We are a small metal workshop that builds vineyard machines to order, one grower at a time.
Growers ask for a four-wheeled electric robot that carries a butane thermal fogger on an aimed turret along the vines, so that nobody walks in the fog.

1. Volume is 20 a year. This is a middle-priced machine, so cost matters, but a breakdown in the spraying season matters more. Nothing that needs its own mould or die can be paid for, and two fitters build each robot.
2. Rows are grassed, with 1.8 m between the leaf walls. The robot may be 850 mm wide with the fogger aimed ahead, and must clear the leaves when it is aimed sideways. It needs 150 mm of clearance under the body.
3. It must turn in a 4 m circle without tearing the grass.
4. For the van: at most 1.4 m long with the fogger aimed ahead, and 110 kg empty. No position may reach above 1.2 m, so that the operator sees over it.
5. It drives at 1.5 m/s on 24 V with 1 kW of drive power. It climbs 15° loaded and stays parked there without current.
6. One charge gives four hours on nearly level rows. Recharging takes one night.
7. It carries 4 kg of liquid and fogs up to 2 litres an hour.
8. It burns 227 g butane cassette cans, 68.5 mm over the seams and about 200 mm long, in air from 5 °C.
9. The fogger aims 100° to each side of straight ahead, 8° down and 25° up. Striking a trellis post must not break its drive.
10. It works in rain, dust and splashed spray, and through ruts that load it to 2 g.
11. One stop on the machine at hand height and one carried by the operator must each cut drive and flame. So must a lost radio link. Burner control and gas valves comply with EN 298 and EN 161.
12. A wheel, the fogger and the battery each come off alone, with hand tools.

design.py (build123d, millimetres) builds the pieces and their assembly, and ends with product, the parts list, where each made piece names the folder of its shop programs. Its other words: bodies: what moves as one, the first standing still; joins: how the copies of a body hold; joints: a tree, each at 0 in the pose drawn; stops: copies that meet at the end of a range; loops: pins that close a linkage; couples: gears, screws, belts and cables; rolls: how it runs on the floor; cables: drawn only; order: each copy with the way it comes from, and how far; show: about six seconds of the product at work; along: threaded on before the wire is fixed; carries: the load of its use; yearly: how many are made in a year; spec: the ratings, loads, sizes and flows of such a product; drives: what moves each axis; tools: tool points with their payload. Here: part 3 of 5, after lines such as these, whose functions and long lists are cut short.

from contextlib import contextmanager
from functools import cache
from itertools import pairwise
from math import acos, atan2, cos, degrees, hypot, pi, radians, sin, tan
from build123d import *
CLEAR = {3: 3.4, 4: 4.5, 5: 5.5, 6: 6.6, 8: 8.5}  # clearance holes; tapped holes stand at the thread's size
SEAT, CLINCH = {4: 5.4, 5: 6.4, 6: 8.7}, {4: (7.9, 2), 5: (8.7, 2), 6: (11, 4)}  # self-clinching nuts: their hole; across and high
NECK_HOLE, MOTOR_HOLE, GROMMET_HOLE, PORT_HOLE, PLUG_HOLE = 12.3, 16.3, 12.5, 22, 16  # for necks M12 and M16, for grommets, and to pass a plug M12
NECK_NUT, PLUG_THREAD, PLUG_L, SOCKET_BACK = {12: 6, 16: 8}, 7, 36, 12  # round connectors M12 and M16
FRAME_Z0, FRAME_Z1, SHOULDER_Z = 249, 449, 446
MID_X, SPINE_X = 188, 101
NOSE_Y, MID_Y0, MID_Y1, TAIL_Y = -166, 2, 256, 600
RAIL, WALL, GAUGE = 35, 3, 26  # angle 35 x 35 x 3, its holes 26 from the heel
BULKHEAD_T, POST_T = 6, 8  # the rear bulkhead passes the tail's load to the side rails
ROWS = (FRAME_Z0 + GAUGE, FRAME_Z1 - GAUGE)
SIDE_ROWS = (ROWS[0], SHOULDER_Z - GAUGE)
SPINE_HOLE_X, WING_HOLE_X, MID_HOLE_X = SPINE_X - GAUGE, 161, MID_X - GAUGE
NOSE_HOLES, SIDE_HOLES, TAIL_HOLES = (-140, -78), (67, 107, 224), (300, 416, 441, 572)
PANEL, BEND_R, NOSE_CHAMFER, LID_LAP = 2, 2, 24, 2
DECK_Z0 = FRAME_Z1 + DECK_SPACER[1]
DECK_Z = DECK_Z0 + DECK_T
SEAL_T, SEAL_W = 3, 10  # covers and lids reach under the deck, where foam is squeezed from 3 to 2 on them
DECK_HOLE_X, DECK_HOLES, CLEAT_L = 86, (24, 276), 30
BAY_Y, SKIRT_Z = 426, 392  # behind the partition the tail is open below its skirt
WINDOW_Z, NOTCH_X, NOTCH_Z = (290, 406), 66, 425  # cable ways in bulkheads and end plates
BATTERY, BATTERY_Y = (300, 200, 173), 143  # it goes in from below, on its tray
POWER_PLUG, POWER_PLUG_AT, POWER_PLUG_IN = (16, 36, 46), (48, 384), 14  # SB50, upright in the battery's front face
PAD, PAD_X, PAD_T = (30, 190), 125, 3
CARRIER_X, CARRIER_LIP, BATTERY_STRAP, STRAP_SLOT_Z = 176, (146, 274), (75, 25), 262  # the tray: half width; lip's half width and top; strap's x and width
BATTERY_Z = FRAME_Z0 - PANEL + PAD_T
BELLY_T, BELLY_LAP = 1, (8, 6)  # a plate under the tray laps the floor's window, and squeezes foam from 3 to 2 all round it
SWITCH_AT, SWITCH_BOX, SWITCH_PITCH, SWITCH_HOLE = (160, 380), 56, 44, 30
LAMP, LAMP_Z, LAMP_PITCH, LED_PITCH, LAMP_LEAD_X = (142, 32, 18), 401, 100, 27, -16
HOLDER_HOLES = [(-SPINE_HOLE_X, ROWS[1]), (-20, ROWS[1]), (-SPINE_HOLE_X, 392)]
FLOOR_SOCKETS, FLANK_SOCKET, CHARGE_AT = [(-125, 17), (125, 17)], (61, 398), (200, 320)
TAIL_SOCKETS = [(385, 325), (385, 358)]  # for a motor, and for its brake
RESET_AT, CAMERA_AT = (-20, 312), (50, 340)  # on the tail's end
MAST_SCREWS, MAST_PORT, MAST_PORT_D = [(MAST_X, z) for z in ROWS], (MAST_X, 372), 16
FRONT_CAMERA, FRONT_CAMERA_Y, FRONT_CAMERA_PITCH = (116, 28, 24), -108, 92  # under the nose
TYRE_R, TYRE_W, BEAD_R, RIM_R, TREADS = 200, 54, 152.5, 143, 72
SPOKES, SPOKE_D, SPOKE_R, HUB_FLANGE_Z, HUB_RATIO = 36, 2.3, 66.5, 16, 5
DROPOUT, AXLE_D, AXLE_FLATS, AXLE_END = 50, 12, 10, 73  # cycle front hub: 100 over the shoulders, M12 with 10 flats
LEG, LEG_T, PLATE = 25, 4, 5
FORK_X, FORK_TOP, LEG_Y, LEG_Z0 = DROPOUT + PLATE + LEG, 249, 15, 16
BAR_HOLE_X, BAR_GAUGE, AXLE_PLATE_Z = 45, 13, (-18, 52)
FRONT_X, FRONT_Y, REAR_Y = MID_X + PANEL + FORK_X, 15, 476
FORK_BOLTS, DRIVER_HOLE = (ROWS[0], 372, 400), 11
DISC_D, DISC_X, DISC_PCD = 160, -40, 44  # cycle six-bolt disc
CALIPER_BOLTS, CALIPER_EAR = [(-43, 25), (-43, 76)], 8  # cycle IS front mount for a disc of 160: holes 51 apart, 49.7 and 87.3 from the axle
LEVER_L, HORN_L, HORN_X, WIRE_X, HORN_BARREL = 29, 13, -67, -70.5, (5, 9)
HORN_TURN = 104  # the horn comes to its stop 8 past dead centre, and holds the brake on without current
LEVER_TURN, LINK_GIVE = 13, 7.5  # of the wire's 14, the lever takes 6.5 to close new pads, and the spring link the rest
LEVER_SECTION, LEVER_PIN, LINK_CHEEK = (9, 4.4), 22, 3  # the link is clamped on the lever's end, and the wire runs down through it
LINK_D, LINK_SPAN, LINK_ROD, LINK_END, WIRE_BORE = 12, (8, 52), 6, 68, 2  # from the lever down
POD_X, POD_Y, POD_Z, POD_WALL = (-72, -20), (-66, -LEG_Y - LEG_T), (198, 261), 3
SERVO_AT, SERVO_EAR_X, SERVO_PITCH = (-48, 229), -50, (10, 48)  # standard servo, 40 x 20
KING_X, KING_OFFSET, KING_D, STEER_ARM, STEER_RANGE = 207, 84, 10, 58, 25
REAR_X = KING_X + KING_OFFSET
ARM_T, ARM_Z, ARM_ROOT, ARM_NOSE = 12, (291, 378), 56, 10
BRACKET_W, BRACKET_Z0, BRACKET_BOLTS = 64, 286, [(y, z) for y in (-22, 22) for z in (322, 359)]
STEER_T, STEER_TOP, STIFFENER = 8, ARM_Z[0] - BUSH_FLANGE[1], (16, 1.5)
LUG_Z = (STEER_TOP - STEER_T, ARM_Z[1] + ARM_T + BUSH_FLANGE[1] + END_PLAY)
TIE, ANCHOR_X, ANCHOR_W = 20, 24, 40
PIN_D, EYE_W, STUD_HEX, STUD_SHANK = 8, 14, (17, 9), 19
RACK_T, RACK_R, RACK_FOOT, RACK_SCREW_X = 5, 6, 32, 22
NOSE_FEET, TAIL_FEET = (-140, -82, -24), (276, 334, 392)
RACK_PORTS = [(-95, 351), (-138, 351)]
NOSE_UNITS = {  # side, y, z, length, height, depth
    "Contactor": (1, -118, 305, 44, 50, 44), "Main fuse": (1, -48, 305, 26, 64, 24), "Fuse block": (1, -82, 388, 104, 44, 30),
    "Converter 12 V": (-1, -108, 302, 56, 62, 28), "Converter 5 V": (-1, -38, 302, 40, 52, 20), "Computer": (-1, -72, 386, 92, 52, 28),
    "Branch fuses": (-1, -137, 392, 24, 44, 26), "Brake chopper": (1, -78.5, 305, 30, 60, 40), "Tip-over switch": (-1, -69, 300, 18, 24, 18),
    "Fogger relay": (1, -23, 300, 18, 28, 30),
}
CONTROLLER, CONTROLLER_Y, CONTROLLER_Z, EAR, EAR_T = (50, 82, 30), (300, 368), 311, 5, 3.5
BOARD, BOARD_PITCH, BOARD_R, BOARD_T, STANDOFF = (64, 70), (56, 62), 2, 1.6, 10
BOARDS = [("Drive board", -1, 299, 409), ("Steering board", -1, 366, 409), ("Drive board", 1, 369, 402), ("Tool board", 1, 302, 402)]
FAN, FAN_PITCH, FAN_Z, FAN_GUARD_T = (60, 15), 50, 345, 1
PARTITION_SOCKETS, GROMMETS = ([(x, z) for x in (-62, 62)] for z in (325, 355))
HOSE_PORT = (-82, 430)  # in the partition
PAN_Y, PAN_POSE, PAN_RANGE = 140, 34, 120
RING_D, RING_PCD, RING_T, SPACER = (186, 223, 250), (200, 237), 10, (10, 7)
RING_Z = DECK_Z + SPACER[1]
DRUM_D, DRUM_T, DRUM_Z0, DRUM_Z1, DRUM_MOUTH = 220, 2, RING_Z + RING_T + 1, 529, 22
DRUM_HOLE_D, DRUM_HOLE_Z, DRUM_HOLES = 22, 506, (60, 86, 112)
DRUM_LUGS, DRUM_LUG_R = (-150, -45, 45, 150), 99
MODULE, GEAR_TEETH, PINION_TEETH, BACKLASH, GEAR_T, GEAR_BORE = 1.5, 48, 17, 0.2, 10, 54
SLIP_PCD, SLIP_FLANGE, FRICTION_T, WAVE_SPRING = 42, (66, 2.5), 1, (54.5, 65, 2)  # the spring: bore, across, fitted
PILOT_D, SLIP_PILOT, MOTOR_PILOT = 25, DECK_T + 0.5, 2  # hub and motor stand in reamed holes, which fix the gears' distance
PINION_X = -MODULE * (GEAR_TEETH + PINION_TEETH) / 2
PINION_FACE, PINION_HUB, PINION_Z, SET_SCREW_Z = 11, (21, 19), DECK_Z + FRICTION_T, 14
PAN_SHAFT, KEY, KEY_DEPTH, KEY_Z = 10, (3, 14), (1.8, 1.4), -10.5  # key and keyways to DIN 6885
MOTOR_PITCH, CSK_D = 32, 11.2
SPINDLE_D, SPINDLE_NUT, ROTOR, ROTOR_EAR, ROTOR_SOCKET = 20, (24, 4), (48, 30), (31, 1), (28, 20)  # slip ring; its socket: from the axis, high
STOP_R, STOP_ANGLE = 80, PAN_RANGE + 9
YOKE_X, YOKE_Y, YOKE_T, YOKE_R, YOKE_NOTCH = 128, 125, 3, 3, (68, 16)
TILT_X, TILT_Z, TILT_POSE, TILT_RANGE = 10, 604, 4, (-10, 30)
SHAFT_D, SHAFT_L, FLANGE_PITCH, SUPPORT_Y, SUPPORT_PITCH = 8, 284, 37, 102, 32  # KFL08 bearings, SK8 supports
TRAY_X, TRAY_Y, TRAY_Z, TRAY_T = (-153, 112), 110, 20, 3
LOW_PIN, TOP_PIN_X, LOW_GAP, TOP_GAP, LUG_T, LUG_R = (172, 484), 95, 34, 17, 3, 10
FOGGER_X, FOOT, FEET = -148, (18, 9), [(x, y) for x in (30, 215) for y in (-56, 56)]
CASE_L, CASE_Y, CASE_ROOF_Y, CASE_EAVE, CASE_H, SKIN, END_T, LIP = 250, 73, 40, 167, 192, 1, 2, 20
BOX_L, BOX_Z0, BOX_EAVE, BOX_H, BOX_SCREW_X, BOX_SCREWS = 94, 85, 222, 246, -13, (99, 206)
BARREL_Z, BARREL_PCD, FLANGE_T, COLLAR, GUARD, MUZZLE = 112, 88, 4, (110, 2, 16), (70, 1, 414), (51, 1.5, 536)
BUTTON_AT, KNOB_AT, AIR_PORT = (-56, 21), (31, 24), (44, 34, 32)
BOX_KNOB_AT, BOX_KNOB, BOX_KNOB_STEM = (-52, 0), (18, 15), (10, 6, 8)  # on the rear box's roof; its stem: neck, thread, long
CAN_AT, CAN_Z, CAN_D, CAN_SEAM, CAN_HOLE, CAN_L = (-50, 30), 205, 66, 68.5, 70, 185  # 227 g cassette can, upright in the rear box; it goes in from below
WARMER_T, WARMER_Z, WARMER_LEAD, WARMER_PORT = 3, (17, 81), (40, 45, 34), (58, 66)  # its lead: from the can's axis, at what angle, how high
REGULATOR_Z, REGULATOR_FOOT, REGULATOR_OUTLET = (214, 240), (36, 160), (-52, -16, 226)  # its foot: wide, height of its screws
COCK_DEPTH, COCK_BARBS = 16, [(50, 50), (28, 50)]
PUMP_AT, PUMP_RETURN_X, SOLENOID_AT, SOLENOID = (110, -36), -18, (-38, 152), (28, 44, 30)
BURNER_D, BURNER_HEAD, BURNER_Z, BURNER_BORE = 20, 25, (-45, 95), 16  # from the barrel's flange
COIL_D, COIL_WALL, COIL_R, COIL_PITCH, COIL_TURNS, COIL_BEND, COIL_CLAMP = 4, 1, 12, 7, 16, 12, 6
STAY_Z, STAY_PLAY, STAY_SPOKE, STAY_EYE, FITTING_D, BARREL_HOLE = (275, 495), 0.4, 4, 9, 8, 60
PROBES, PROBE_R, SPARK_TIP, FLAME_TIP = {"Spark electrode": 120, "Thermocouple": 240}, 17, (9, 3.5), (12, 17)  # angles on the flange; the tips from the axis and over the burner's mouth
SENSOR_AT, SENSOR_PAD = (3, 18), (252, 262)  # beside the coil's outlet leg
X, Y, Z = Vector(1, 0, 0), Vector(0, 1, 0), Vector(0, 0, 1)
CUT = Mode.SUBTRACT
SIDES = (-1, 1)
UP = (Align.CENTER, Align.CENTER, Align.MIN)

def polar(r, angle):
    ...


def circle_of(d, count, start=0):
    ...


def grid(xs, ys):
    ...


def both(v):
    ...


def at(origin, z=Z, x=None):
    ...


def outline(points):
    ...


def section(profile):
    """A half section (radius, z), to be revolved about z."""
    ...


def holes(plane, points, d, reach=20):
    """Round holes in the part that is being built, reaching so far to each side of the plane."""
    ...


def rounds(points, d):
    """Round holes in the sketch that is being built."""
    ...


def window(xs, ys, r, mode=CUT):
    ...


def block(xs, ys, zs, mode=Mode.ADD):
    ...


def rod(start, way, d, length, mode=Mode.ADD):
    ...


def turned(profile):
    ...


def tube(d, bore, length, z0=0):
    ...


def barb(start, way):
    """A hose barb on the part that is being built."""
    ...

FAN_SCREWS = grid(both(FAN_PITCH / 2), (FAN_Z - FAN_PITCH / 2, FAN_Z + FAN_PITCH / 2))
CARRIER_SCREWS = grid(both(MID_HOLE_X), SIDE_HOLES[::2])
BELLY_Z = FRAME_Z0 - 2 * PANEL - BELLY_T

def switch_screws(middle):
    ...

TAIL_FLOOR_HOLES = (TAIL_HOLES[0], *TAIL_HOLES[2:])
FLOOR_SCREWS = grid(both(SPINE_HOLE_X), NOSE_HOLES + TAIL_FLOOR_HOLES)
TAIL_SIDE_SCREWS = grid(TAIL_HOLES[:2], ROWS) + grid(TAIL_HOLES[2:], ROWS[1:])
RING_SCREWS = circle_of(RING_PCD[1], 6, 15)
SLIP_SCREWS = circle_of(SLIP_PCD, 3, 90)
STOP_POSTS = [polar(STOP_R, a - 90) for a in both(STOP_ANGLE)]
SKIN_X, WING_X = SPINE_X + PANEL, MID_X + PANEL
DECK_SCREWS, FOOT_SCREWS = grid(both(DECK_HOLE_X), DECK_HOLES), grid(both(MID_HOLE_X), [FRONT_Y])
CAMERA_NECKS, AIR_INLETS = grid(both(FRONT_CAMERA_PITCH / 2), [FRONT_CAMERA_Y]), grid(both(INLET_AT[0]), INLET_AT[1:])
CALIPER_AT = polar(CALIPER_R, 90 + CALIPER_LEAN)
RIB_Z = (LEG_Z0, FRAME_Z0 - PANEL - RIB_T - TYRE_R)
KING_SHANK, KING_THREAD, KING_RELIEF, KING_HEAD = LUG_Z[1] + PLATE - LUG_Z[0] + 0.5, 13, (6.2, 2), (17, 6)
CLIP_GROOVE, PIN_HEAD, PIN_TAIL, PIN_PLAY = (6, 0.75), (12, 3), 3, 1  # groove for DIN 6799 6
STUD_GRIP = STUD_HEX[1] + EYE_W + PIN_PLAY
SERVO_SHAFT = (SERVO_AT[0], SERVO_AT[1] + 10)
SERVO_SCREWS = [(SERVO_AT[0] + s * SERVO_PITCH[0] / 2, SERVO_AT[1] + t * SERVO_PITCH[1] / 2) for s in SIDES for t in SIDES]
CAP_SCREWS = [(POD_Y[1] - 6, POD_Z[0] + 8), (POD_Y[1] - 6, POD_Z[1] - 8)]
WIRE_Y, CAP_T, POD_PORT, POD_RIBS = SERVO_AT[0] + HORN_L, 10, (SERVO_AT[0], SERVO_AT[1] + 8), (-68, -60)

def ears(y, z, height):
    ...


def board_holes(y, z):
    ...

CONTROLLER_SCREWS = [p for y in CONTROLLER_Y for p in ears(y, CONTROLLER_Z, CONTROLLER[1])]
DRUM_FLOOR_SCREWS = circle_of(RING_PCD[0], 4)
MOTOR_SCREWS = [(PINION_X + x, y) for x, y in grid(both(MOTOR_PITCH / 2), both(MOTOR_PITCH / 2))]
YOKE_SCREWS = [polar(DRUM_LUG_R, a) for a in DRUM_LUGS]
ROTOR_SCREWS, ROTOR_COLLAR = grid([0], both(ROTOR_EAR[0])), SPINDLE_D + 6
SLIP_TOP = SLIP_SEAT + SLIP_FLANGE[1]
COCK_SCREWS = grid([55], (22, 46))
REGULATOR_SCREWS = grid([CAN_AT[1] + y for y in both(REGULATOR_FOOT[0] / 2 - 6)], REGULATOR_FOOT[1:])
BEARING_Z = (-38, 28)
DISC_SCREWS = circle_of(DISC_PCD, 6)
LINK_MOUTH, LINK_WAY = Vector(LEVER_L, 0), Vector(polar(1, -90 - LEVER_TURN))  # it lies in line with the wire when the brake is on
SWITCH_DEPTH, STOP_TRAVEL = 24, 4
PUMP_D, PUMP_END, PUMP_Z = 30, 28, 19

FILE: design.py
@cache
def make_pump():
    with BuildPart() as pump:
        with BuildSketch():
            RectangleRounded(104, 30, 4)
            rounds(grid(both(46), [0]), CLEAR[4])
        extrude(amount=3)
        block(both(10), both(8), (3, PUMP_Z))
        rod((4 - PUMP_END, 0, PUMP_Z), X, PUMP_D, 2 * PUMP_END - 8)
        rod((-PUMP_END, 0, PUMP_Z), X, 12, 2 * PUMP_END)
        block((-20, -6), both(6), (PUMP_Z, PUMP_Z + PUMP_D / 2 + 6))
        for side in SIDES:
            barb((side * PUMP_END, 0, PUMP_Z), side * X)
        rod((PUMP_RETURN_X, 0, PUMP_Z), Y, 8, PUMP_D / 2 + 1)
        barb((PUMP_RETURN_X, PUMP_D / 2 + 1, PUMP_Z), Y)
    return pump.part


VALVE_L, RELIEF_Z, RELIEF_L = 16, -5, 16


@cache
def make_check_valve():  # the relief valve is its branch, on the coil's side of the seat
    with BuildPart() as valve:
        add(turned([(1, -VALVE_L), (4.5, -VALVE_L), (4.5, 10), (COIL_D / 2, 10), (COIL_D / 2, 0), (1, 0)]))
        barb((0, 0, -VALVE_L), -Z)
        rod((0, -1.5, RELIEF_Z), -Y, 8, RELIEF_L - 1.5)
        barb((0, -RELIEF_L, RELIEF_Z), -Y)
    return valve.part


@cache
def make_coil_fitting():  # its nut squeezes a graphite ring onto the coil
    with BuildPart() as fitting:
        Cylinder(FITTING_D / 2, FLANGE_T, align=UP)
        rod((0, 0, 0), -Z, FITTING_D, 10)
        hexagon(10, -5, 0)
        hexagon(10, -17, -8)
        holes(Plane.XY, [(0, 0)], COIL_D)
    return fitting.part


@cache
def make_gas_can():  # about its valve, with its two rolled seams
    r, seam, end = CAN_D / 2, CAN_SEAM / 2, -CAN_L - 8
    return turned([(0, 6), (5.5, 6), (5.5, 0), (16, 0), (17, -5), (r - 3, -16), (r, -19), (seam, -19), (seam, -22), (r, -22), (r, end + 3), (seam, end + 3), (seam, end), (r - 4, end), (0, -CAN_L)])


@cache
def make_can_warmer():  # wrapped round the can's foot, where its liquid lies
    (low, high), (r, angle, top) = WARMER_Z, WARMER_LEAD
    with BuildPart() as warmer:
        add(tube(CAN_D + 2 * WARMER_T, CAN_D, high - low, low))
        with Locations(Rot(0, 0, angle)):
            block((CAN_D / 2 + 1, r + 3), both(5), (low + 2, top))
    return warmer.part


@cache
def make_regulator():
    """In the fogger's frame: its foot is on the back plate, and the can locks into it from below"""
    (x, y), (low, high), (wide, screws) = CAN_AT, REGULATOR_Z, REGULATOR_FOOT
    with BuildPart() as valve:
        with BuildSketch(Plane.YZ.offset(-END_T)):
            window((y - wide / 2, y + wide / 2), (screws - 7, high - 6), 3, Mode.ADD)
            rounds(REGULATOR_SCREWS, CLEAR[4])
        extrude(amount=-EAR_T)
        block((x, -END_T), (y - 10, y + 10), (low, high - 6))
        rod((x, y, CAN_Z), Z, wide, high - 4 - CAN_Z)
        rod((*BOX_KNOB_AT, low), Z, 34, high - low)
        rod((x, y, CAN_Z), Z, 11, 7, CUT)
        rod((*BOX_KNOB_AT, high), -Z, BOX_KNOB_STEM[1], BOX_KNOB_STEM[2] + 3, CUT)
        barb(REGULATOR_OUTLET, -Y)
    return valve.part


@cache
def make_regulator_knob():
    """Its shoulder stands on the regulator."""
    (d, high), (neck, stem, length), foot = BOX_KNOB, BOX_KNOB_STEM, BOX_H + 1 - REGULATOR_Z[1]
    return turned([(0, -length), (stem / 2, -length), (stem / 2, 0), (neck / 2, 0), (neck / 2, foot), (d / 2, foot), (d / 2, foot + high - 1.5), (d / 2 - 1.5, foot + high), (0, foot + high)])


@cache
def make_gas_cock():
    """On the inner face of the front plate; only its knob is outside."""
    with BuildPart() as valve:
        with BuildSketch():
            window((18, 61), (12, 63), 5, Mode.ADD)
        extrude(amount=-COCK_DEPTH)
        for p in COCK_BARBS:
            barb((*p, -COCK_DEPTH), -Z)
        add(Pos(*KNOB_AT) * turned([(0, 0), (6, 0), (6, 3), (11, 3), (11, 16), (9, 18), (0, 18)]))
        holes(Plane.XY, COCK_SCREWS, 4, 9)
    return valve.part


PROBE_FOOT = [(0, -18), (1.5, -18), (1.5, -8), (2, -8), (2, FLANGE_T), (3.5, FLANGE_T), (3.5, FLANGE_T + 4)]


def probe(knee, tip_r, rise):
    """Its shoulder stands on the barrel's flange, with a nut behind; its wire is cranked in over the burner's mouth"""
    mouth, wire = BURNER_Z[1], 1.6
    corner, tip = Vector(0, 0, mouth + knee), Vector(tip_r - PROBE_R, 0, mouth + rise)
    with BuildPart() as piece:
        add(turned([*PROBE_FOOT, (2.5, FLANGE_T + 4), (2.5, mouth + 5), (0, mouth + 5)]))
        with BuildLine() as path:
            FilletPolyline((0, 0, mouth), corner, tip, radius=2)
        with BuildSketch(Plane.XY.offset(mouth)):
            Circle(wire / 2)
        sweep(path=path.line)
    return piece.part


@cache
def make_spark_electrode():  # the spark crosses 3 of mixture to the mouth's edge
    return probe(15, *SPARK_TIP)


@cache
def make_thermocouple():  # its tip stands in the flame
    return probe(11, *FLAME_TIP)


@cache
def make_coil_sensor():  # its pad lies on the coil's outlet leg
    reach, end = COIL_R - SENSOR_AT[0], SENSOR_PAD[1] + 2
    with BuildPart() as sensor:
        add(turned([*PROBE_FOOT, (1.5, FLANGE_T + 4), (1.5, end), (0, end)]))
        block((0, reach - 1), both(1.2), SENSOR_PAD)
        rod((reach, 0, 0), Z, COIL_D, end, CUT)
    return sensor.part


# ---- Standard parts

def hexagon(across_flats, z0, z1, mode=Mode.ADD):
    extrude(Pos(0, 0, z0) * outline(circle_of(across_flats / cos(pi / 6), 6)), amount=z1 - z0, dir=Z, mode=mode)


def screw(head, d, length, key, top):
    with BuildPart() as piece:
        revolve(section([(0, -length), (0.4 * d, -length), (d / 2, 0.1 * d - length), *head, (0, top)]), Axis.Z)
        hexagon(key, top - 0.35 * d, top, CUT)
    return piece.part


@cache
def cap_screw(d, length):
    r, key = {3: (2.75, 2.5), 4: (3.5, 3), 5: (4.25, 4), 6: (5, 5)}[d]
    return screw([(d / 2, 0), (r, 0), (r, 0.9 * d), (0.9 * r, d)], d, length, key, d)


@cache
def button_screw(d, length):
    r, key = {4: (3.8, 2.5), 5: (4.75, 3), 6: (5.25, 4)}[d]
    return screw([(d / 2, 0), (r, 0), (r, 0.1 * d), (0.8 * r, 0.35 * d), (0.5 * r, 0.55 * d)], d, length, key, 0.55 * d)


@cache
def countersunk_screw(length):
    return screw([(2.5, 2.5 - CSK_D / 2), (CSK_D / 2, 0)], 5, length, 3, 0)


@cache
def set_screw(d, length):
    return screw([(d / 2, 0)], d, length, d / 2, 0)


@cache
def tapping_screw():
    return turned([(0, -9.5), (0.3, -9.5), (1.45, -7.2), (1.45, 0), (2.75, 0), (2.75, 1.4), (1.8, 2.4), (0, 2.4)])


@cache
def nut(d, across_flats, height, collar=0):
    with BuildPart() as piece:
        hexagon(across_flats, 0, height)
        Cylinder(0.46 * across_flats, height + collar, align=UP)
        holes(Plane.XY, [(0, 0)], d)
    return piece.part


@cache
def washer(bore, d, t):
    return tube(d, bore, t)


@cache
def e_clip():
    with BuildPart() as clip:
        add(tube(12, CLIP_GROOVE[0], 0.7))
        block((0, 7), both(2.6), (0, 1), CUT)
    return clip.part


@cache
def grommet(t, hole=GROMMET_HOLE, wall=1.75, lip=1.2):
    r = hole / 2
    return turned([(r - wall, -1.5), (r + lip, -1.5), (r + lip, 0), (r, 0), (r, t), (r + 1.2, t), (r + 1.2, t + 1.5), (r - wall, t + 1.5)])

@cache
def clinch_nut(d):
    body, high = CLINCH[d]
    return turned([(d / 2, -0.9), (SEAT[d] / 2, -0.9), (SEAT[d] / 2, 0), (body / 2, 0), (body / 2, high), (d / 2, high)])


@cache
def edge_trim(t):  # on the lower edge of a bulkhead's notch, which lies at y = 0
    with BuildPart() as trim:
        block(both(NOTCH_X - 1), (-7, 1.5), (-1.5, t + 1.5))
        block(both(NOTCH_X), (-8, 0), (0, t), CUT)
    return trim.part


@cache
def insert():
    return tube(6, 5, 8, -8)


# ---- Where each copy stands, in the order in which it goes in
# Screws that have no locknut go in with medium threadlocker

PLACES, BODIES, JOINS, STEPS = {}, {"chassis": []}, [], [[]]
JOINTS, STOPS, COUPLES, LOOPS, DRIVES, ROLLING = [], [], [], [], [], []
WORLD = Location()


def seen(frame, v):
    """A direction of the frame, as the product has it."""
    return (frame * Pos(v)).position - frame.position


def spot(frame, *point):
    return (frame * Pos(*point)).position


def numbers(v):
    return [round(c, 4) + 0.0 for c in v]


def copy_of(piece, place, body):
    PLACES.setdefault(piece, []).append(place)
    name = f"{piece}-{len(PLACES[piece])}"
    BODIES.setdefault(body, []).append(name)
    return name


def step(names, way, travel, **words):
    STEPS[-1].append({"put": names, **(words or {"from": numbers(way), "travel": travel})})
    return names


def fit(piece, place, body="chassis", way=None, travel=40, weld=(), **words):
    """One copy goes in, from its own +z unless a way is given."""
    name, = step([copy_of(piece, place, body)], way or seen(place, Z), travel, **words)
    join(name, weld, "weld")
    return name


def fit_all(piece, points, way, body="chassis", frame=WORLD, travel=30):
    """Screws, nuts and the like that go in side by side."""
    return step([copy_of(piece, frame * at(p, way), body) for p in points], seen(frame, way), travel)


def fit_unit(parts, way, travel=60):
    return step([copy_of(*part) for part in parts], way, travel)


def join(name, others, how):
    JOINS.extend([name, other, how] for other in others)


def joint(name, on, moves, where, axis, kind="hinge", **words):
    JOINTS.append({"name": name, "type": kind, "on": on, "moves": moves, "at": numbers(where), "axis": numbers(axis), **words})


def drive(name, by, rated, peak, speed, brake):
    DRIVES.append({"joint": name, "by": by, "rated": rated, "peak": peak, "speed": speed, "brake": brake})


@contextmanager
def built_aside(name, way=None, travel=40, **words):
    STEPS.append([])
    yield
    steps = STEPS.pop()
    STEPS[-1].append({"group": name, "steps": steps})
    step(["@" + name], way, travel, **words)


def on_x(x, points):
    return [(x, y, z) for y, z in points]


def on_y(y, points):
    return [(x, y, z) for x, z in points]


def on_z(z, points):
    return [(x, y, z) for x, y in points]


def facing_nose(y):
    """For a plate drawn in x and z, whose back lies at y."""
    return at((0, y, 0), -Y, X)


def upright(x, y=0):
    """For a plate drawn in y and z, whose back lies at x."""
    return at((x, y, 0), X, Y)


def heel(origin, along, a, b):
    """For an angle whose flanges point along a and b."""
    return at(origin, along, a if a.cross(b).dot(along) > 0 else b)


def clinch(host, d, points, way, body="chassis", frame=WORLD, travel=8):
    """Self-clinching nuts, pressed into the side of the host that looks this way."""
    join(host, fit_all(f"Clinch nut M{d}", points, way, body, frame, travel), "press")


def fit_rails(piece, x, y, z, onto, way, flank, flat):
    """A left and a right rail, each with its nuts: in the upright flange at the stations of flank, in the level one at the places of flat."""
    inward, rails = Z if z == FRAME_Z0 else -Z, []
    for side, hand in zip(SIDES, ("left", "right")):
        with built_aside(f"{'lower' if z == FRAME_Z0 else 'upper'} {hand} {piece.lower()}", way, 40):
            rails.append(fit(piece, heel((side * x, y, z), Y, -side * X, inward), weld=onto))
            clinch(rails[-1], 6, on_x(side * (x - WALL), grid(flank, [z + inward.Z * GAUGE])), -side * X)
            if flat:
                clinch(rails[-1], 6, [(side * gx, gy, z + inward.Z * WALL) for gx, gy in flat], inward)
    return rails


CONNECTORS = {12: ("Signal socket", "Gland nut", "Signal plug"), 16: ("Motor socket", "Socket nut", "Motor plug")}


def fit_sockets(d, points, out):
    """From behind a panel whose outer face has these points, each with its nut outside."""
    for p in points:
        fit(CONNECTORS[d][0], at(p, out), way=-out, travel=20)
    fit_all(CONNECTORS[d][1], points, out, travel=16)


def plug_in(d, points, out, body="chassis", frame=WORLD):
    fit_all(CONNECTORS[d][2], [Vector(p) + out * NECK_NUT[d] for p in points], out, body, frame, 10)


def weld_frame():
    """MIG fillets and butts, in a jig. The nuts are pressed in first, and masked for the coat."""
    front = fit("Front bulkhead", facing_nose(MID_Y0 + WALL))
    clinch(front, 6, on_y(MID_Y0 + WALL, grid(both(WING_HOLE_X), ROWS)), Y)
    sides = fit_rails("Side rail", MID_X, MID_Y0 + WALL, FRAME_Z0, [front], Y, (FRONT_Y, *SIDE_HOLES), FOOT_SCREWS[1:] + CARRIER_SCREWS[2:])
    sides += fit_rails("Side rail", MID_X, MID_Y0 + WALL, SHOULDER_Z, [front], Y, SIDE_HOLES, [])
    for k, side in enumerate(SIDES):
        fit("Fork post", upright(side * (MID_X - POST_T / 2) - POST_T / 2, FRONT_Y), way=side * X, weld=[front, sides[k], sides[k + 2]])
        with built_aside(f"cleat {k + 1}", Y, 40):
            cleat = fit("Deck cleat", heel((side * DECK_HOLE_X - CLEAT_L / 2, MID_Y0 + WALL, FRAME_Z1), X, -Z, Y), weld=[front])
            clinch(cleat, 6, [(side * DECK_HOLE_X, DECK_HOLES[0], FRAME_Z1 - WALL)], -Z)
    rear = fit("Rear bulkhead", facing_nose(MID_Y1), way=Y, weld=sides)
    nose = [rail for z in (FRAME_Z0, FRAME_Z1) for rail in fit_rails("Nose rail", SPINE_X, NOSE_Y + WALL, z, [front], -Y, NOSE_HOLES, grid([SPINE_HOLE_X], NOSE_HOLES))]
    with built_aside("nose plate", -Y, 40):
        clinch(fit("End plate", facing_nose(NOSE_Y + WALL), weld=nose), 6, on_y(NOSE_Y + WALL, grid(both(SPINE_HOLE_X), ROWS)), Y)
    tail = fit_rails("Tail rail", SPINE_X, MID_Y1, FRAME_Z0, [rear], Y, TAIL_HOLES[:2], grid([SPINE_HOLE_X], TAIL_FLOOR_HOLES))
    with built_aside("partition", Z, 40):
        partition = fit("Partition", facing_nose(BAY_Y), weld=tail)
        clinch(partition, 4, on_y(BAY_Y, FAN_SCREWS), Y)
    tail += fit_rails("Tail rail", SPINE_X, MID_Y1, FRAME_Z1, [rear, partition], Z, TAIL_HOLES, [(DECK_HOLE_X, DECK_HOLES[1]), *grid([SPINE_HOLE_X], TAIL_HOLES[2:])])
    left = fit("Steering post", upright(-SPINE_X, REAR_Y), way=-X, weld=tail[::2])
    ties = [fit("Tail tie", at((POST_T - SPINE_X, REAR_Y, z + ARM_T / 2), X, Y), travel=220, weld=[left]) for z in ARM_Z]
    fit("Steering post", upright(SPINE_X - POST_T, REAR_Y), weld=tail[1::2] + ties)
    fit("Actuator anchor", Pos(0, REAR_Y + STEER_ARM, STEER_TOP - PLATE), way=Y, travel=120, weld=tail[:2])
    with built_aside("tail plate", Y, 40):
        clinch(fit("End plate", facing_nose(TAIL_Y), weld=tail), 6, on_y(TAIL_Y - WALL, grid(both(SPINE_HOLE_X), ROWS) + HOLDER_HOLES[1:] + MAST_SCREWS), -Y)
    return front, rear


def fit_stud(x, t, body):
    """A steering actuator's pin, bolted through a plate of this thickness."""
    fit("Pivot stud", Pos(x, REAR_Y + STEER_ARM, STEER_TOP), body)
    fit_all("Locknut M8", [(x, REAR_Y + STEER_ARM, STEER_TOP - t)], -Z, body)


def board_place(side, y, z):
    return at((side * (STANDOFF - RACK_T / 2), y, z), side * X, side * Y)


def fit_electrics(bulkheads):
    for piece, y, plate in zip(("Front edge trim", "Rear edge trim"), (MID_Y0 + WALL, MID_Y1), bulkheads):
        join(fit(piece, Pos(0, 0, NOTCH_Z) * facing_nose(y), way=Z), [plate], "clamp")
    for x in both(ANCHOR_X):
        fit_stud(x, PLATE, "chassis")
    floor = fit("Floor", Pos(0, 0, FRAME_Z0 - PANEL), way=-Z)
    fit_all("Button screw M6x10", on_z(FRAME_Z0 - PANEL, FLOOR_SCREWS), -Z)
    join(floor, fit_all("Air filter", on_z(FRAME_Z0, AIR_INLETS), Z), "glue")
    fit_sockets(16, on_z(FRAME_Z0 - PANEL, FLOOR_SOCKETS), -Z)
    fit("Front camera", Pos(0, FRONT_CAMERA_Y, FRAME_Z0 - PANEL), way=-Z)
    fit_all("Gland nut", on_z(FRAME_Z0, CAMERA_NECKS), Z)
    for p in on_y(BAY_Y, PARTITION_SOCKETS):
        fit("Signal socket", at(p, Y), way=-Y, travel=20)
        fit("Gland nut", at(p, Y), path=[[0, 16, 0], [-p[0] / 2, 0, 0], [0, 0, 150]])
    for x, z in [*GROMMETS, HOSE_PORT]:
        fit("Grommet", at((x, BAY_Y, z), -Y), travel=8)
    fit("Fan", at((0, BAY_Y - PANEL, FAN_Z), -Y))
    fit("Fan guard", at((0, BAY_Y - PANEL - FAN[1], FAN_Z), -Y))
    fit_all("Cap screw M4x20", on_y(BAY_Y - PANEL - FAN[1] - FAN_GUARD_T, FAN_SCREWS), -Y)
    with built_aside("power module", Z, 220):
        fit("Power rack", WORLD)
        fit_all("Rack grommet", on_x(RACK_T / 2, RACK_PORTS), -X, travel=10)
        for piece, (side, y, z, _, height, _) in NOSE_UNITS.items():
            fit(piece, at((side * RACK_T / 2, y, z), side * X, side * Y))
            fit_all("Cap screw M4x8", on_x(side * (RACK_T / 2 + EAR_T), ears(y, z, height)), side * X)
    with built_aside("drive module", Z, 220):
        plate = fit("Drive rack", WORLD)
        for _, side, y, z in BOARDS:
            join(plate, fit_all("Standoff M3x10", on_x(-side * RACK_T / 2, board_holes(y, z)), side * X), "press")
        for side in SIDES:
            for y in CONTROLLER_Y:
                fit("Motor controller", at((side * RACK_T / 2, y, CONTROLLER_Z), side * X, side * Y))
        fit_all("Cap screw M4x20", on_x(RACK_T / 2 + EAR_T, CONTROLLER_SCREWS), X)
        fit_all("Locknut M4", on_x(-RACK_T / 2 - EAR_T, CONTROLLER_SCREWS), -X)
        for piece, side, y, z in BOARDS:
            fit(piece, board_place(side, y, z))
            fit_all("Cap screw M3x6", on_x(side * (STANDOFF - RACK_T / 2 + BOARD_T), board_holes(y, z)), side * X)
    fit_all("Button screw M5x8", on_z(FRAME_Z0 - PANEL, grid([RACK_SCREW_X], NOSE_FEET + TAIL_FEET)), -Z)


def fit_battery():
    """It goes in from below, and is plugged in from the nose before that lid goes on."""
    with built_aside("battery", -Z, 200):
        tray = fit("Battery tray", Pos(0, BATTERY_Y, 0))
        belly = fit("Belly plate", Pos(0, BATTERY_Y, BELLY_Z), way=-Z, weld=[tray])  # spot welds, all round the tray's rim
        join(fit("Belly seal", Pos(0, BATTERY_Y, BELLY_Z + BELLY_T)), [belly], "glue")
        join(tray, fit_all("Battery pad", on_z(BATTERY_Z - PAD_T, grid(both(PAD_X), [BATTERY_Y])), Z), "glue")
        battery = fit("Battery", Pos(0, BATTERY_Y, BATTERY_Z))
        for x in both(BATTERY_STRAP[0]):
            join(fit("Battery strap", upright(x, BATTERY_Y), in_place="threaded"), [battery, tray], "tie")  # drawn tight by a buckle
    fit_all("Button screw M6x12", on_z(BELLY_Z, CARRIER_SCREWS), -Z)
    plug = fit("Battery plug", at(*on_y(BATTERY_Y - BATTERY[1] / 2 + POWER_PLUG_IN, [POWER_PLUG_AT]), -Y), path=[[0, -60, 0], [0, 0, 100]])
    join(plug, [battery], "press")


def fit_switch(name, box, knob, place, kind, travel):
    out = seen(place, Z)
    pair = fit_unit([(box, place, "chassis"), (knob, place * Pos(0, 0, SWITCH_DEPTH), name)], out)
    joint(name, "chassis", name, spot(place, 0, 0, SWITCH_DEPTH), out, kind, range=travel, holds_by=pair)
    fit_all("Cap screw M4x12", on_z(8, switch_screws((0, 0))), Z, frame=place)


def fit_panels():
    with built_aside("nose", -Y, 190):
        fit("Nose shell", WORLD)
        fit("Lamp", at((0, NOSE_Y - PANEL, LAMP_Z), -Y))
        fit_all("Locknut M4", on_y(NOSE_Y, grid(both(LAMP_PITCH / 2), [LAMP_Z])), Y)
    fit_all("Cap screw M6x10", on_y(NOSE_Y - PANEL, grid(both(SPINE_HOLE_X), ROWS)) + on_y(0, grid(both(WING_HOLE_X), ROWS)), -Y)
    for side, name in zip(SIDES, ("Left", "Right")):
        out = side * X
        fit_all("Cap screw M6x10", on_x(side * SKIN_X, grid(NOSE_HOLES, ROWS)), out)
        with built_aside(f"{name} tail side", out, 100):
            fit(f"{name} tail side", WORLD)
            fit_sockets(16, on_x(side * SKIN_X, TAIL_SOCKETS[:1]), out)
            fit_sockets(12, on_x(side * SKIN_X, TAIL_SOCKETS[1:]), out)
        fit_all("Cap screw M6x10", on_x(side * SKIN_X, TAIL_SIDE_SCREWS), out)
        fit_all("Cap screw M6x10", on_y(MID_Y1 + PANEL, grid([side * WING_HOLE_X], ROWS)), Y)
        with built_aside(f"{name} side", out, 80):
            cover = fit(f"{name} side cover", WORLD)
            if side < 0:
                clinch(cover, 4, on_x(-MID_X, switch_screws(SWITCH_AT)), X, travel=70)
                fit_switch("isolator knob", "Isolator", "Isolator knob", at((-WING_X, *SWITCH_AT), out), "hinge", [0, 90])
            else:
                fit("Charging socket", at((WING_X, *CHARGE_AT), out))
                fit_all("Gland nut", [(MID_X, *CHARGE_AT)], -out)
            fit_sockets(12, [(side * WING_X, *FLANK_SOCKET)], out)
        fit_all("Cap screw M6x10", on_x(side * WING_X, grid(SIDE_HOLES, SIDE_ROWS)), out)
    with built_aside("tail end", Y, 40):
        fit("Tail end", facing_nose(TAIL_Y + PANEL))
        fit("Grommet", at(*on_y(TAIL_Y, [MAST_PORT]), Y), travel=8)
        fit("Camera", at(*on_y(TAIL_Y + PANEL, [CAMERA_AT]), Y))
        fit("Reset button", at(*on_y(TAIL_Y + PANEL, [RESET_AT]), Y))
        fit_all("Gland nut", on_y(TAIL_Y, [CAMERA_AT, RESET_AT]), -Y)
    fit_all("Cap screw M6x10", on_y(TAIL_Y + PANEL, [p for p in grid(both(SPINE_HOLE_X), ROWS) if p not in HOLDER_HOLES]), Y)


# name: the fork's frame, -1 if it is a mirror image, the body that it belongs to, braked.
# All are braked, since the rigid frame may stand on three; the rear right one's brake lies inboard
FORKS = {
    "front left": (Pos(-FRONT_X, FRONT_Y, TYRE_R), 1, "chassis", True),
    "front right": (Pos(FRONT_X, FRONT_Y, TYRE_R) * Rot(0, 0, 180), 1, "chassis", True),
    "rear left": (Pos(-REAR_X, REAR_Y, TYRE_R), 1, "left fork", True),
    "rear right": (Pos(REAR_X, REAR_Y, TYRE_R), -1, "right fork", True),
}


def weld_fork(frame, hand, body, braked):
    inward, back, up = hand * X, seen(frame, Y), Z
    bar = fit("Fork bar", frame * heel((-FORK_X, -LEG_Y - LEG_T, FORK_TOP), X, -Z, Y), body)
    legs = [fit("Outer leg" if body == "chassis" else "Fork leg", frame * heel((-hand * FORK_X, -LEG_Y, LEG_Z0), Z, inward, Y), body, back, weld=[bar])]
    if body == "chassis":
        legs.append(fit("Bolted leg", frame * heel((FORK_X, LEG - LEG_Y, LEG_Z0), Z, -X, -Y), body, back, weld=[bar]))
    else:
        legs.append(fit("Fork leg", frame * heel((hand * (DROPOUT + PLATE), -LEG_Y, LEG_Z0), Z, inward, Y), body, back, weld=[bar]))
        corner = LEG_T + STIFFENER[0] / 2
        fit("Leg stiffener", frame * Pos(hand * (DROPOUT + PLATE + corner), corner - LEG_Y, LEG_Z0), body, back, weld=legs[1:])
        for piece, z, t in zip(("Steering arm", "Upper lug"), LUG_Z, (STEER_T, PLATE)):
            place = at((hand * KING_OFFSET, 0, z - TYRE_R + t * (hand < 0)), hand * up, inward)
            fit(piece, frame * place, body, back, weld=legs[1:])
    for leg, side in zip(legs, (-hand, hand)):
        piece = "Caliper plate" if braked and side < 0 else "Axle plate"
        plate = fit(piece, frame * upright(side * (DROPOUT + PLATE / 2) - PLATE / 2), body, -up, 80, weld=[leg])
    if body == "chassis":
        for z in RIB_Z:
            fit("Leg rib", frame * Pos(0, 0, z), body, -back, weld=[legs[1], plate])
        fit("Fork foot", frame * Pos(0, 0, RIB_Z[1]), body, seen(frame, X), weld=legs[1:])


def fit_wheel(name, frame, body, braked):
    hub, wheel, rotor = frame * at((0, 0, 0), X, Z), f"{name} wheel", f"{name} rotor"
    turning = hub * Rot(0, 0, 140)
    with built_aside(wheel, -Z, 240):
        parts = [("Hub axle", hub, body), ("Hub rotor", hub, rotor), ("Ring gear", turning, wheel), ("Tyre", turning, wheel)]
        parts += [(piece, hub, body) for piece in ("Hub stator", "Hall board", "Planet carrier")]
        parts += [(piece, turning, wheel) for piece in ("Hub shell", "Hub cover", "Laced rim", "Inner tube")]
        parts += [(piece, hub * Pos(0, 0, z), on) for z in BEARING_Z for piece, on in (("Bearing inner ring", body), ("Bearing outer ring", wheel))]
        _, magnets, ring, tyre, stator, *_ = fit_unit(parts, Z)
        if braked:
            fit("Brake disc", turning * Pos(0, 0, DISC_X), wheel, seen(hub, -Z))
            fit_all("Button screw M5x10", on_z(DISC_X - 2, DISC_SCREWS), -Z, wheel, turning)
    for side in SIDES:
        fit_all("Washer M12", [(side * (DROPOUT + PLATE), 0, 0)], side * X, body, frame)
        fit_all("Locknut M12", [(side * (DROPOUT + PLATE + 2.5), 0, 0)], side * X, body, frame)
    joint(wheel, body, wheel, frame.position, X)
    joint(rotor, body, rotor, frame.position, X)
    COUPLES.append({"follows": rotor, "drive": wheel, "ratio": -HUB_RATIO, "between": [magnets, ring], "unit": True})
    drive(wheel, [stator, magnets], 18, 40, 432, braked)
    ROLLING.append([wheel, tyre])


def fit_brake(name, frame, body):
    lever, horn, out = f"{name} brake lever", f"{name} brake", seen(frame, -X)
    lever_at, horn_at = frame * at((HORN_X, *CALIPER_AT), X, Y), frame * at((HORN_X, *SERVO_SHAFT), X, Y)
    fit_unit([("Caliper", frame, body), ("Caliper lever", lever_at, lever)], seen(frame, -Y), 60)
    fit_all("Cap screw M6x12", on_x(-DROPOUT - PLATE, CALIPER_BOLTS), -X, body, frame)
    link_rod, rod_at = f"{name} brake rod", lever_at * at(LINK_MOUTH, LINK_WAY, Z)
    fit_unit([("Spring link", lever_at, lever), ("Link rod", rod_at, link_rod)], -Z, 20)
    fit_all("Cap screw M4x12", [(LEVER_PIN, 0, -LEVER_SECTION[1] / 2 - LINK_CHEEK)], -Z, lever, lever_at)
    with built_aside(f"{name} brake housing", Z, 40):
        fit("Brake housing", frame, body)
        fit("Split grommet", frame * at((POD_X[1] - POD_WALL, *POD_PORT), X), body, travel=8)
    bolt = [(-BAR_HOLE_X, POD_Y[1] + BAR_GAUGE)]
    fit_all("Washer M5", on_z(POD_Z[1] - 5, bolt), Z, body, frame)
    fit_all("Cap screw M5x20", on_z(POD_Z[1] - 4, bolt), Z, body, frame)
    fit_all("Locknut M5", on_z(FORK_TOP - LEG_T, bolt), -Z, body, frame, 14)
    servo = fit_unit([("Brake servo", frame, body), ("Servo horn", horn_at, horn)], out)
    fit_all("Tapping screw", on_x(SERVO_EAR_X - 2.5, SERVO_SCREWS), -X, body, frame)
    cap = fit("Brake cap", frame, body, out)
    fit_all("Tapping screw", on_x(POD_X[0] - POD_WALL, CAP_SCREWS), -X, body, frame)
    joint(horn, body, horn, horn_at.position, -out, range=[0, HORN_TURN])
    STOPS.append({"joint": horn, "at": HORN_TURN, "between": [servo[1], cap]})
    joint(lever, body, lever, lever_at.position, -out)
    joint(link_rod, lever, link_rod, spot(rod_at, 0, 0, LINK_SPAN[1]), seen(rod_at, -Z), "slide")
    for follower, travel in ((lever, LEVER_TURN), (link_rod, LINK_GIVE)):  # the mean of a crank's motion
        COUPLES.append({"follows": follower, "drive": horn, "ratio": round(travel / HORN_TURN, 3), "cable": True})
    drive(horn, servo, 1.2, 2.4, 300, False)


def fit_bracket(side):
    king = at((side * KING_X, REAR_Y, 0), Z, -side * X)
    with built_aside(f"steering bracket {'left' if side < 0 else 'right'}", side * X, 40):
        plate = fit("Bracket plate", upright(side * (SPINE_X + PLATE / 2) - PLATE / 2, REAR_Y))
        arms = [fit("Bracket arm", king * Pos(0, 0, z), way=side * X, weld=[plate]) for z in ARM_Z]
        fit("Bracket web", king * facing_nose(WALL / 2), way=side * X, travel=120, weld=[plate, *arms])
        for arm, z, way in zip(arms, (ARM_Z[0], ARM_Z[1] + ARM_T), (-Z, Z)):
            join(fit("Kingpin bush", king * at((0, 0, z), way), travel=20), [arm], "press")
    fit_all("Cap screw M6x12", [(side * (SPINE_X + PLATE), REAR_Y + y, z) for y, z in BRACKET_BOLTS], side * X)


def fit_actuator(name, case, ram, rear, front, motor_side, on, moves, way, travel):
    """A case that swings on its rear pin, a rod that slides in it, and the front pin that closes the loop."""
    along = (front - rear).normalized()
    pin = along.cross(motor_side).normalized()
    parts = fit_unit([(case, at(rear, pin, along), f"{name} actuator"), (ram, at(front, pin, along), f"{name} rod")], way, travel)
    joint(f"{name} actuator", on, f"{name} actuator", rear, pin)
    joint(f"{name} rod", f"{name} actuator", f"{name} rod", front, along, "slide")
    LOOPS.append({"between": [f"{name} rod", moves], "at": numbers(front), "axis": numbers(pin)})
    return parts


STEER_Z = STEER_TOP + STUD_HEX[1] + (EYE_W + PIN_PLAY) / 2


def fit_steering(side, body):
    name, y, king = f"{body.split()[0]} steering", REAR_Y + STEER_ARM, Pos(side * KING_X, REAR_Y, LUG_Z[0])
    fit("Kingpin", king * Rot(0, 0, 90), body, -Z, 140)
    fit("Washer M8", king * Pos(0, 0, KING_SHANK), body, travel=20)
    fit("Locknut M8", king * Pos(0, 0, KING_SHANK + 1.6), body, travel=20)
    joint(name, "chassis", body, Vector(side * KING_X, REAR_Y, ARM_Z[0]), Z, range=list(both(STEER_RANGE)))
    fit_stud(side * KING_X, STEER_T, body)
    pins = ((side * ANCHOR_X, "chassis"), (side * KING_X, body))
    actuator = fit_actuator(name, "Steering actuator", "Steering rod", *(Vector(x, y, STEER_Z) for x, _ in pins), Y, "chassis", body, Z, 30)
    for x, on in pins:
        fit("E-clip", at((x, y, STEER_TOP + STUD_GRIP + 0.025), Z, Y), on, -Y, 14)
    drive(name, actuator, 29, 39, 12, True)  # 750 N on the arm at full lock; the brake is the self-locking screw


def fit_running_gear():
    for side in SIDES:
        fit_bracket(side)
    for name, (frame, hand, body, braked) in FORKS.items():
        side = 1 if frame.position.X > 0 else -1
        with built_aside(f"{name} fork", side * X, 60):
            weld_fork(frame, hand, body, braked)
        if body == "chassis":
            fit_all("Cap screw M6x14", on_x(side * (WING_X + LEG_T), grid([FRONT_Y], FORK_BOLTS)), side * X, travel=2 * FORK_X + 20)
            fit_all("Cap screw M6x16", [(side * MID_HOLE_X, FRONT_Y, TYRE_R + RIB_Z[1])], -Z)
        else:
            fit_steering(side, body)
        fit_wheel(name, frame, body, braked)
        if braked:
            fit_brake(name, frame, body)
    plug_in(16, on_z(FRAME_Z0 - PANEL, FLOOR_SOCKETS), -Z)
    for side in SIDES:
        plug_in(16, on_x(side * SKIN_X, TAIL_SOCKETS[:1]), side * X)
        plug_in(12, on_x(side * SKIN_X, TAIL_SOCKETS[1:]), side * X)
    for side in SIDES:
        plug_in(12, [(side * WING_X, *FLANK_SOCKET)], side * X)
    for p in on_y(BAY_Y + NECK_NUT[12], PARTITION_SOCKETS):
        fit("Signal plug", at(p, Y), path=[[0, 10, 0], [-p[0] / 2, 0, 20], [0, 50, 0], [0, 0, 130]])


PAN = Pos(0, PAN_Y, 0)
TURRET = PAN * Rot(0, 0, PAN_POSE - 90)
CRADLE = TURRET * Pos(TILT_X, 0, TILT_Z) * Rot(0, -TILT_POSE, 0)
FOGGER = CRADLE * Pos(FOGGER_X, 0, TRAY_Z + TRAY_T + FOOT[1])
BARREL = FOGGER * at((CASE_L, 0, BARREL_Z), X, Y)
FLOOR_Z = DRUM_Z0 + PLATE


def fit_turret():
    fit_all("Deck spacer", on_z(FRAME_Z1, DECK_SCREWS), Z)
    with built_aside("deck", Z, 40):
        deck = fit("Deck", Pos(0, PAN_Y, DECK_Z0))
        join(fit("Deck seal", Pos(0, 0, DECK_Z0 - SEAL_T), way=-Z), [deck], "glue")
    fit_all("Cap screw M6x16", on_z(DECK_Z, DECK_SCREWS), Z)
    fit("Friction plate", PAN * Pos(0, 0, DECK_Z))
    gear = fit("Pan gear", PAN * Pos(0, 0, DECK_Z + FRICTION_T))
    fit("Wave spring", PAN * Pos(0, 0, DECK_Z + FRICTION_T + GEAR_T))
    fit("Slip hub", PAN * Pos(0, 0, DECK_Z))
    fit_all("Countersunk screw M5x20", on_z(DECK_Z + SLIP_TOP, SLIP_SCREWS), Z, frame=PAN)
    fit_all("Spacer", on_z(DECK_Z, RING_SCREWS + STOP_POSTS), Z, frame=PAN)
    fit_all("Cap screw M5x12", on_z(RING_Z, STOP_POSTS), Z, frame=PAN)
    fit_unit([("Outer ring", PAN * Pos(0, 0, RING_Z), "chassis"), ("Inner ring", TURRET * Pos(0, 0, RING_Z), "turret")], Z)
    fit_all("Countersunk screw M5x25", on_z(RING_Z + RING_T, RING_SCREWS), Z, frame=PAN)
    shaft = TURRET * Pos(PINION_X, 0, FLOOR_Z)
    mesh = (PAN_POSE + 90) * GEAR_TEETH / PINION_TEETH + 180 / PINION_TEETH  # a gap of the pinion meets a tooth of the gear
    spun = shaft * Rot(0, 0, mesh % (360 / PINION_TEETH) + 8 * 360 / PINION_TEETH)
    with built_aside("drum", Z, 40):
        wall = fit("Drum wall", TURRET * Pos(0, 0, DRUM_Z0), "turret")
        fit("Drum floor", TURRET * Pos(0, 0, DRUM_Z0), "turret", -Z, weld=[wall])
        for a in DRUM_LUGS:
            fit("Drum lug", TURRET * Rot(0, 0, a) * Pos(0, 0, DRUM_Z1 - PLATE), "turret", weld=[wall])
        with built_aside("pan drive", Z, 80):
            motor = fit_unit([("Pan motor", shaft, "turret"), ("Pan motor shaft", spun, "pinion")], Z)
            fit("Key", spun * at((PAN_SHAFT / 2 - KEY_DEPTH[0], 0, KEY_Z), X, Z), "pinion")
        fit_all("Button screw M4x12", on_z(DRUM_Z0, MOTOR_SCREWS), -Z, "turret", TURRET)
        pinion = fit("Pan pinion", spun * Pos(0, 0, PINION_Z - FLOOR_Z), "pinion", -Z)
        fit("Set screw M4x4", spun * at((PAN_SHAFT / 2 - KEY_DEPTH[0] + KEY[0] + 4, 0, PINION_Z + SET_SCREW_Z - FLOOR_Z), X), "pinion", travel=12)
        fit_all("Spacer", [(STOP_R, 0, DRUM_Z0)], -Z, "turret", TURRET)
        fit_all("Cap screw M5x12", [(STOP_R, 0, DRUM_Z0 - SPACER[1])], -Z, "turret", TURRET)
    fit_all("Countersunk screw M5x12", on_z(FLOOR_Z, DRUM_FLOOR_SCREWS), Z, "turret", TURRET)
    fit_unit([("Slip ring stator", PAN * Pos(0, 0, FLOOR_Z), "chassis"), ("Slip ring rotor", TURRET * Pos(0, 0, FLOOR_Z), "turret")], Z, 90)
    fit_all("Cap screw M4x6", on_z(FLOOR_Z + ROTOR_EAR[1], ROTOR_SCREWS), Z, "turret", TURRET)
    fit_all("Spindle nut", [(0, PAN_Y, DECK_Z - SLIP_PILOT)], -Z)
    out = Vector(polar(1, -DRUM_HOLES[0]))
    fit("Signal plug", TURRET * at(out * ROTOR_SOCKET[0] + Z * (FLOOR_Z + ROTOR_SOCKET[1]), out, Z), "turret", travel=12)
    with built_aside("yoke", Z, 80):
        yoke = fit("Yoke", TURRET * Pos(TILT_X, 0, DRUM_Z1), "turret")
        for side in SIDES:
            clinch(yoke, 4, on_y(side * (YOKE_Y - YOKE_T), [(TILT_X + x, TILT_Z) for x in both(FLANGE_PITCH / 2)]), -side * Y, "turret", TURRET)
        for y in (-LOW_GAP / 2, LOW_GAP / 2 + LUG_T):
            fit("Yoke lug", TURRET * at((LOW_PIN[0], y, LOW_PIN[1]), -Y, X), "turret", -Z, weld=[yoke])
        fit("Yoke grommet", TURRET * Pos(0, 0, DRUM_Z1), "turret", travel=8)
    fit_all("Button screw M5x8", on_z(DRUM_Z1 + YOKE_T, YOKE_SCREWS), Z, "turret", TURRET)
    joint("pan", "chassis", "turret", Vector(0, PAN_Y, RING_Z + RING_T / 2), Z, range=[-PAN_RANGE - PAN_POSE, PAN_RANGE - PAN_POSE])
    joint("pinion", "turret", "pinion", shaft.position, Z)
    COUPLES.append({"follows": "pinion", "drive": "pan", "ratio": GEAR_TEETH / PINION_TEETH, "between": [pinion, gear]})
    drive("pan", motor, 6, 8, 30, True)  # the brake is the self-locking worm
